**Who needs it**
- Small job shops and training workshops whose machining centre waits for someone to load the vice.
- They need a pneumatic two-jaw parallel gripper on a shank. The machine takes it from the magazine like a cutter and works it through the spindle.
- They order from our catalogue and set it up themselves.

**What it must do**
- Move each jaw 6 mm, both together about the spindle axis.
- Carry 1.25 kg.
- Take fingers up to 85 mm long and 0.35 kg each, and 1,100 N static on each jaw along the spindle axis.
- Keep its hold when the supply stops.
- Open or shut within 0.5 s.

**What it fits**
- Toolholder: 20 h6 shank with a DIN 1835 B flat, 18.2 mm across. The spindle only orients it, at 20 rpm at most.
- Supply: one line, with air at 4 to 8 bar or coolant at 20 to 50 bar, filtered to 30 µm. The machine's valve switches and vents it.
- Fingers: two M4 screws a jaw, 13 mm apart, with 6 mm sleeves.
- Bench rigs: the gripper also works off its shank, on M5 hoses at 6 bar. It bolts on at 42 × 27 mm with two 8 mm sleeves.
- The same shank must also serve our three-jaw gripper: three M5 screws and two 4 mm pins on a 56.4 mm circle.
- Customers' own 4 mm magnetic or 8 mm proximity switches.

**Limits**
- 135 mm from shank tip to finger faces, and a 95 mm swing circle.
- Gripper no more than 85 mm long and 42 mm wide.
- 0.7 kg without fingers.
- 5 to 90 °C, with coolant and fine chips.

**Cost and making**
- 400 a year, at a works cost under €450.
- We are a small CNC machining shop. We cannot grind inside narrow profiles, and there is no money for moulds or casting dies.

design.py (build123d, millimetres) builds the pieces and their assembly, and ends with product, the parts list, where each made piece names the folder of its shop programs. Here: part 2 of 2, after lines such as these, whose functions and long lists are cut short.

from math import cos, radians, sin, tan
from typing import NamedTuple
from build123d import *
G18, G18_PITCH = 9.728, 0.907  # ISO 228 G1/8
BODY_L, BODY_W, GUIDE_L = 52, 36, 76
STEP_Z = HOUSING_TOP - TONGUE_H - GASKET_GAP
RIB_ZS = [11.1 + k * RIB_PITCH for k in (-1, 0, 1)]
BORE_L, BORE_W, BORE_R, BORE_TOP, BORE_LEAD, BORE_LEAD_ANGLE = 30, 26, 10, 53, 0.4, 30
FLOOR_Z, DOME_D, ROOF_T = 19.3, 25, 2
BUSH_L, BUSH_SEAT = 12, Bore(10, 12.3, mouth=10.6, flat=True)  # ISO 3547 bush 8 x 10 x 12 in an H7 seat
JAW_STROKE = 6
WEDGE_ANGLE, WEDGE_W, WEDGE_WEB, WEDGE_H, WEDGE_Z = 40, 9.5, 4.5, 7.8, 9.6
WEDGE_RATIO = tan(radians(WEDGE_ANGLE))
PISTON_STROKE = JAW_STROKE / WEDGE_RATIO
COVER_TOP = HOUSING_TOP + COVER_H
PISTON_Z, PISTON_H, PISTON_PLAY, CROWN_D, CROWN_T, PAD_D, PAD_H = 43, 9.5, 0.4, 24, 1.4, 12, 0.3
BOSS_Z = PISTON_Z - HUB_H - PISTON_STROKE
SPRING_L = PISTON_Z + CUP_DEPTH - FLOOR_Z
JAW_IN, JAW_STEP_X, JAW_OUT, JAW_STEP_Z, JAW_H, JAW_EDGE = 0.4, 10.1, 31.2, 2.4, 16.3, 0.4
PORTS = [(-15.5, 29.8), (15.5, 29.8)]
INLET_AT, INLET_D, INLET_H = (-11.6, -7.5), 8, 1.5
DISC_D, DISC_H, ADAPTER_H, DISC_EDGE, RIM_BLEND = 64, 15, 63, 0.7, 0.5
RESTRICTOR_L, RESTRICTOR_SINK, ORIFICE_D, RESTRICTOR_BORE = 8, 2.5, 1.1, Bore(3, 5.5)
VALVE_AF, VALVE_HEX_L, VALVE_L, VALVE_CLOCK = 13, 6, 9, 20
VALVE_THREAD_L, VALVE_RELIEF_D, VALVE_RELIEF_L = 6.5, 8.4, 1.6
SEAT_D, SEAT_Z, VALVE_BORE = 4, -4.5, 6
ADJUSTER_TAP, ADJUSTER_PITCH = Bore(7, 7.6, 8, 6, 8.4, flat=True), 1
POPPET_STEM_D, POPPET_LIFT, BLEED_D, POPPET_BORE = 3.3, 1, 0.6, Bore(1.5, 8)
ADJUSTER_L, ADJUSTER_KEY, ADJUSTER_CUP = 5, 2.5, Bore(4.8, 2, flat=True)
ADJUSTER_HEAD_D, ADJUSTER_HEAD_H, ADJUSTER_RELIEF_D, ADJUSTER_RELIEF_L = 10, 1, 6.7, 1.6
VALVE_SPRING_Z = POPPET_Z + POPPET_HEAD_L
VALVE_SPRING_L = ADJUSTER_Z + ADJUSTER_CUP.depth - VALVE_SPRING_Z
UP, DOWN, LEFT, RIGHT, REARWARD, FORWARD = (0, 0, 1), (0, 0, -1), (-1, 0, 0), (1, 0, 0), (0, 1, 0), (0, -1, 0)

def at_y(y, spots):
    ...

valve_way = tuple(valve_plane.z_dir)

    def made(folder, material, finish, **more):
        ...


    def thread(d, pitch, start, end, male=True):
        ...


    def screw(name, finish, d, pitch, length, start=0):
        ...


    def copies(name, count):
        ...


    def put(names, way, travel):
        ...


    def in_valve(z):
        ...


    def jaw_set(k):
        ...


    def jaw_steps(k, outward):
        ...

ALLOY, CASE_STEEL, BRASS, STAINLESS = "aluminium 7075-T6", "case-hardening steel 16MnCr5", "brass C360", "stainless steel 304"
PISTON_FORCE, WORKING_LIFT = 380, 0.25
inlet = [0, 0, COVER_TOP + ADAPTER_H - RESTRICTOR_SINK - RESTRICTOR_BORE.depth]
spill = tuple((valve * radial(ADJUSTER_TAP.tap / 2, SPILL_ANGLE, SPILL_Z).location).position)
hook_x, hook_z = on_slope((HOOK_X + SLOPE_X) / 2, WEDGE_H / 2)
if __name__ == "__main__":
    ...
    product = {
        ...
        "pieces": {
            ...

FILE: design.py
            "Valve body": made("valve_body", BRASS, "brass", threads=[
                thread(G18, G18_PITCH, [0, 0, -VALVE_RELIEF_L], [0, 0, -VALVE_THREAD_L]),
                thread(8, ADJUSTER_PITCH, [0, 0, VALVE_L], [0, 0, VALVE_L - ADJUSTER_TAP.tap_depth], False)]),
            "Poppet": made("poppet", "stainless steel 303", "stainless steel"),
            "Valve spring": made("valve_spring", STAINLESS, "stainless steel"),
            "Adjuster": made("adjuster", BRASS, "brass", threads=[thread(8, ADJUSTER_PITCH, [0, 0, 0], [0, 0, ADJUSTER_L - ADJUSTER_RELIEF_L])]),
            "Cover screw": {"bought": "ISO4762 M3x25", "finish": "blackened steel"},
            "Mounting screw": screw("DIN7984 M4x40 low head socket screw", "blackened steel", 4, 0.7, 40, 26),  # 14 mm of thread
            "Piston screw": {"bought": "ISO10642 M4x12", "material": STAINLESS, "finish": "stainless steel"},
            "Plate screw": {"bought": "ISO10642 M2x5", "material": STAINLESS, "finish": "stainless steel"},
            "Bracket screw": screw("DIN7991 M3x16 countersunk socket screw", "stainless steel", 3, 0.5, 16, 1.5),
            "Cam adjusting screw": {"bought": "ISO4026 M2x14", "finish": "blackened steel"},
            "Cam clamping screw": screw("DIN915 M2.5x3 dog-point set screw", "blackened steel", 2.5, 0.45, 2),
            "Stop screw": screw("hexalobular set screw M2x4", "stainless steel", 2, 0.4, 4),
            "Purge plug": screw("hexalobular set screw M5x5", "stainless steel", 5, 0.8, 5),
            "Front plug": screw("hexalobular set screw M3x3", "stainless steel", 3, 0.5, 3),
            "Riser plug": {"bought": "ISO4026 M3x3", "material": STAINLESS, "finish": "blackened steel"},
            "Cross plug": {"bought": "ISO4026 M3x3", "material": STAINLESS, "finish": "blackened steel"},
            "Outlet plug": {"bought": "ISO4026 M4x4", "material": STAINLESS, "finish": "blackened steel"},
            "Rod bush": {"bought": "ISO 3547 wrapped bush 8x10x12, PTFE-lined bronze", "material": "bronze", "finish": "bronze"},
            "Strainer": {"bought": "wedge-wire strainer disc 12x1.5, gaps 0.2", "material": STAINLESS, "finish": "stainless steel"},
            "Rod seal": {"bought": "ORING 8x1.5", "material": "rubber NBR"},
            "Piston seal": {"bought": "X-ring seal 26.7x1.78 NBR", "material": "rubber NBR", "finish": "black rubber"},
            "Port ring": {"bought": "ORING 3x1", "material": "rubber NBR"},
            "Shank ring": {"bought": "ORING 17x1.5", "material": "rubber NBR"},
            "Sealing washer": {"bought": "polyamide sealing washer 10x13x1", "material": "PA6", "finish": "black plastic"},
            "Magnet": {"bought": "neodymium disc magnet 4x1, grade N35SH, 150 C", "finish": "chrome", "grams": 0.1},
        },
        "bodies": {
            "frame": ["Housing-1"],
            "piston": ["Piston-1", "Piston seal-1", "Piston screw-1", "Wedge hook-1", *copies("Magnet", 2)],
            "right jaw": jaw_set(1),
            "left jaw": jaw_set(2),
            "poppet": ["Poppet-1"],
        },
        "joins": [
            ["Rod bush-1", "Housing-1", "press"],
            # The flow presses the strainer onto its shoulder, and retaining compound keeps it there
            ["Strainer-1", "Adapter-1", "glue"],
            *[[name, "Piston-1", "glue"] for name in copies("Magnet", 2)],
            # Sealant under the head shuts the way through the piston
            ["Piston screw-1", "Piston-1", "glue"],
            ["Piston screw-1", "Wedge hook-1", "glue"],
            ["Riser plug-1", "Spring cover-1", "glue"],
            ["Adjuster-1", "Valve body-1", "glue"],
            *[[name, "Housing-1", "glue"] for name in ("Front plug-1", "Purge plug-1", *copies("Plate screw", 4), *copies("Bracket screw", 4))],
            *[[name, "Adapter-1", "glue"] for name in ("Restrictor-1", "Valve body-1", *copies("Cross plug", 2), *copies("Outlet plug", 2))],
        ],
        "joints": [
            {"name": "piston", "type": "slide", "on": "frame", "moves": "piston", "at": [0, 0, BOSS_Z - BUSH_L / 2], "axis": DOWN, "range": [0, PISTON_STROKE]},
            {"name": "right jaw", "type": "slide", "on": "frame", "moves": "right jaw", "at": [JAW_OUT / 2, 0, RIB_ZS[1]], "axis": RIGHT, "range": [0, JAW_STROKE]},
            {"name": "left jaw", "type": "slide", "on": "frame", "moves": "left jaw", "at": [-JAW_OUT / 2, 0, RIB_ZS[1]], "axis": LEFT, "range": [0, JAW_STROKE]},
            {"name": "relief", "type": "slide", "on": "frame", "moves": "poppet", "at": in_valve(SEAT_Z), "axis": valve_way, "range": [0, POPPET_LIFT], "holds_by": "load"},
        ],
        "loops": [{"between": [body, "piston"], "type": "slot", "at": [side * hook_x, 0, WEDGE_Z + hook_z], "axis": REARWARD, "along": [side * WEDGE_RATIO, 0, 1]}
                  for body, side in (("right jaw", 1), ("left jaw", -1))],
        "stops": [
            {"joint": "piston", "at": 0, "between": ["Piston-1", "Spring cover-1"]},
            {"joint": "piston", "at": PISTON_STROKE, "between": ["Piston-1", "Housing-1"]},
            {"joint": "relief", "at": 0, "between": ["Poppet-1", "Valve body-1"]},
            {"joint": "relief", "at": POPPET_LIFT, "between": ["Poppet-1", "Adjuster-1"]},
        ],
        "springs": [
            {"copy": "Closing spring-1", "from": ["frame", [0, 0, FLOOR_Z]], "to": ["piston", [0, 0, FLOOR_Z + SPRING_L]]},
            {"copy": "Valve spring-1", "from": ["poppet", in_valve(VALVE_SPRING_Z)], "to": ["frame", in_valve(VALVE_SPRING_Z + VALVE_SPRING_L)]},
        ],
        # Supply: air at 4 to 8 bar or coolant at 20 to 50 bar, filtered to 30 um, through the spindle; the machine's 3/2 valve
        # switches and vents it, and nothing is electric. Behind the restrictor and the relief valve the piston sees 3.9 bar (271 N,
        # against 217 N of spring and 20 N of greased seals) on 4 bar of air, 5.5 bar (380 N) on 6 bar, and 6.5 bar (450 N) at most.
        # It opens in 0.05 s on air, which is the speed below. The spring shuts it in 0.1 s on air and 0.3 s on coolant;
        # coolant that a check valve traps leaves by the bleed in 1.2 s.
        "drives": [{"joint": "piston", "by": ["Spring cover-1", "Piston-1"], "rated": PISTON_FORCE, "peak": 450, "speed": 150}],
        "tools": [{"on": "Base jaw-1", "at": [0, 0, 0], "payload_kg": 1.25}],
        "order": [
            {"put": ["Housing-1"]},
            put(["Rod bush-1"], UP, 25),
            put(["Rod seal-1"], DOWN, 25),
            {"group": "right jaw", "steps": jaw_steps(1, RIGHT)}, put(["@right jaw"], RIGHT, 45),
            {"group": "left jaw", "steps": jaw_steps(2, LEFT)}, put(["@left jaw"], LEFT, 45),
            {**put(["Wedge hook-1"], DOWN, 40), "aside": {name: [side * 14, 0, 0] for k, side in ((1, 1), (2, -1)) for name in jaw_set(k)}},
            put(["Centre plate-1"], DOWN, 10),
            put(copies("Plate screw", 4), DOWN, 10),
            put(["Closing spring-1"], UP, 35),
            {"group": "piston", "steps": [{"put": ["Piston-1"]}, put(["Magnet-1"], FORWARD, 5), put(["Magnet-2"], REARWARD, 5), put(["Piston seal-1"], UP, 10)]},
            put(["@piston"], UP, 20),  # pressed down onto the rod's flats until its screw is tight; the centre plate backs the wedge
            put(["Piston screw-1"], UP, 35),
            put(["Gasket-1"], UP, 30),
            put(copies("Centring sleeve", 2), UP, 20),
            put(["Spring cover-1"], UP, 30),
            put(copies("Cover screw", 4), UP, 35),
            put(["Riser plug-1"], UP, 15),
            put(["Sensor bracket-1"], RIGHT, 20),
            put(copies("Bracket screw", 2), RIGHT, 25),
            put(["Sensor bracket-2"], LEFT, 20),
            put(copies("Bracket screw", 4)[2:], LEFT, 25),
            put(["Slot stop-1"], UP, 30),
            put(["Stop screw-1", "Purge plug-1", "Front plug-1"], FORWARD, 10),
            put(copies("Centring sleeve", 4)[2:], UP, 10),
            {"group": "valve", "steps": [
                {"put": ["Valve body-1"]},
                put(["Poppet-1"], valve_way, 20),
                put(["Valve spring-1"], valve_way, 15),
                put(["Adjuster-1"], valve_way, 10)]},
            {"group": "adapter", "steps": [
                {"put": ["Adapter-1"]},
                put(["Restrictor-1"], UP, 15),
                put(["Strainer-1"], UP, 5),
                put(copies("Cross plug", 2), LEFT, 15),
                put(copies("Outlet plug", 2) + copies("Port ring", 2), DOWN, 10),
                put(["Shank ring-1"], UP, 40),
                put(["Shank ring-2"], UP, 10),
                put(["Sealing washer-1"], valve_way, 10),
                put(["@valve"], valve_way, 15)]},
            put(["@adapter"], UP, 20),
            put(copies("Mounting screw", 4), DOWN, 70),
        ],
        "show": [
            {"move": {"piston": PISTON_STROKE}, "seconds": 1.2},
            {"move": {"relief": WORKING_LIFT}, "seconds": 0.4},
            {"move": {"piston": 0, "relief": 0}, "seconds": 1.4},
            {"move": {"piston": PISTON_STROKE}, "seconds": 1.2},
            {"move": {"relief": WORKING_LIFT}, "seconds": 0.4},
            {"move": {"piston": 0, "relief": 0}, "seconds": 1.4},
        ],
        "carries": [{"on": copies("Base jaw", 2), "newtons": 20}],  # the 1.25 kg payload and two 0.35 kg fingers
        "stands": False,
        "mounted": ["Adapter-1"],
        "part_of": "machining centre",
        "spec": {
            "grams": 600,
            "size": [GUIDE_L, None, COVER_TOP + ADAPTER_H],
            "ip": 40,
            # Against the spring and friction each jaw opens with 70 N or more when shut and 55 N at the end of its stroke
            "work": [{"drive": "piston", "by": "fluid", "out": "right jaw", "travel": JAW_STROKE, "newtons": 70, "rated": PISTON_FORCE}],
            "loads": [
                {"in": "Spring cover-1", "bar": 6.5},
                {"in": "Adapter-1", "bar": 50},
                # Static limit of each jaw, on its finger face
                *[{"on": name, "newtons": 1100, "way": DOWN, "at": [side * (JAW_STEP_X + JAW_OUT) / 2, 0, 0]}
                  for name, side in zip(copies("Base jaw", 2), (1, -1))],
            ],
            "mates": [["Base jaw-1", "M4"], ["Housing-1", "M5"]],
            "flows": [
                {"of": "air", "bar": 6, "in": inlet, "out": [*INLET_AT, BORE_TOP - PAD_H / 2], "bore": ORIFICE_D},
                {"of": "air", "bar": 6, "in": inlet, "out": spill, "open": {"relief": POPPET_LIFT / 2}, "bore": ORIFICE_D},
                {"of": "air", "bar": 6, "in": at_y(1 - BODY_W / 2, PORTS)[1], "out": [BORE_L / 2 - 2, 0, STEP_Z], "bore": 1.5},
            ],
        },
    }
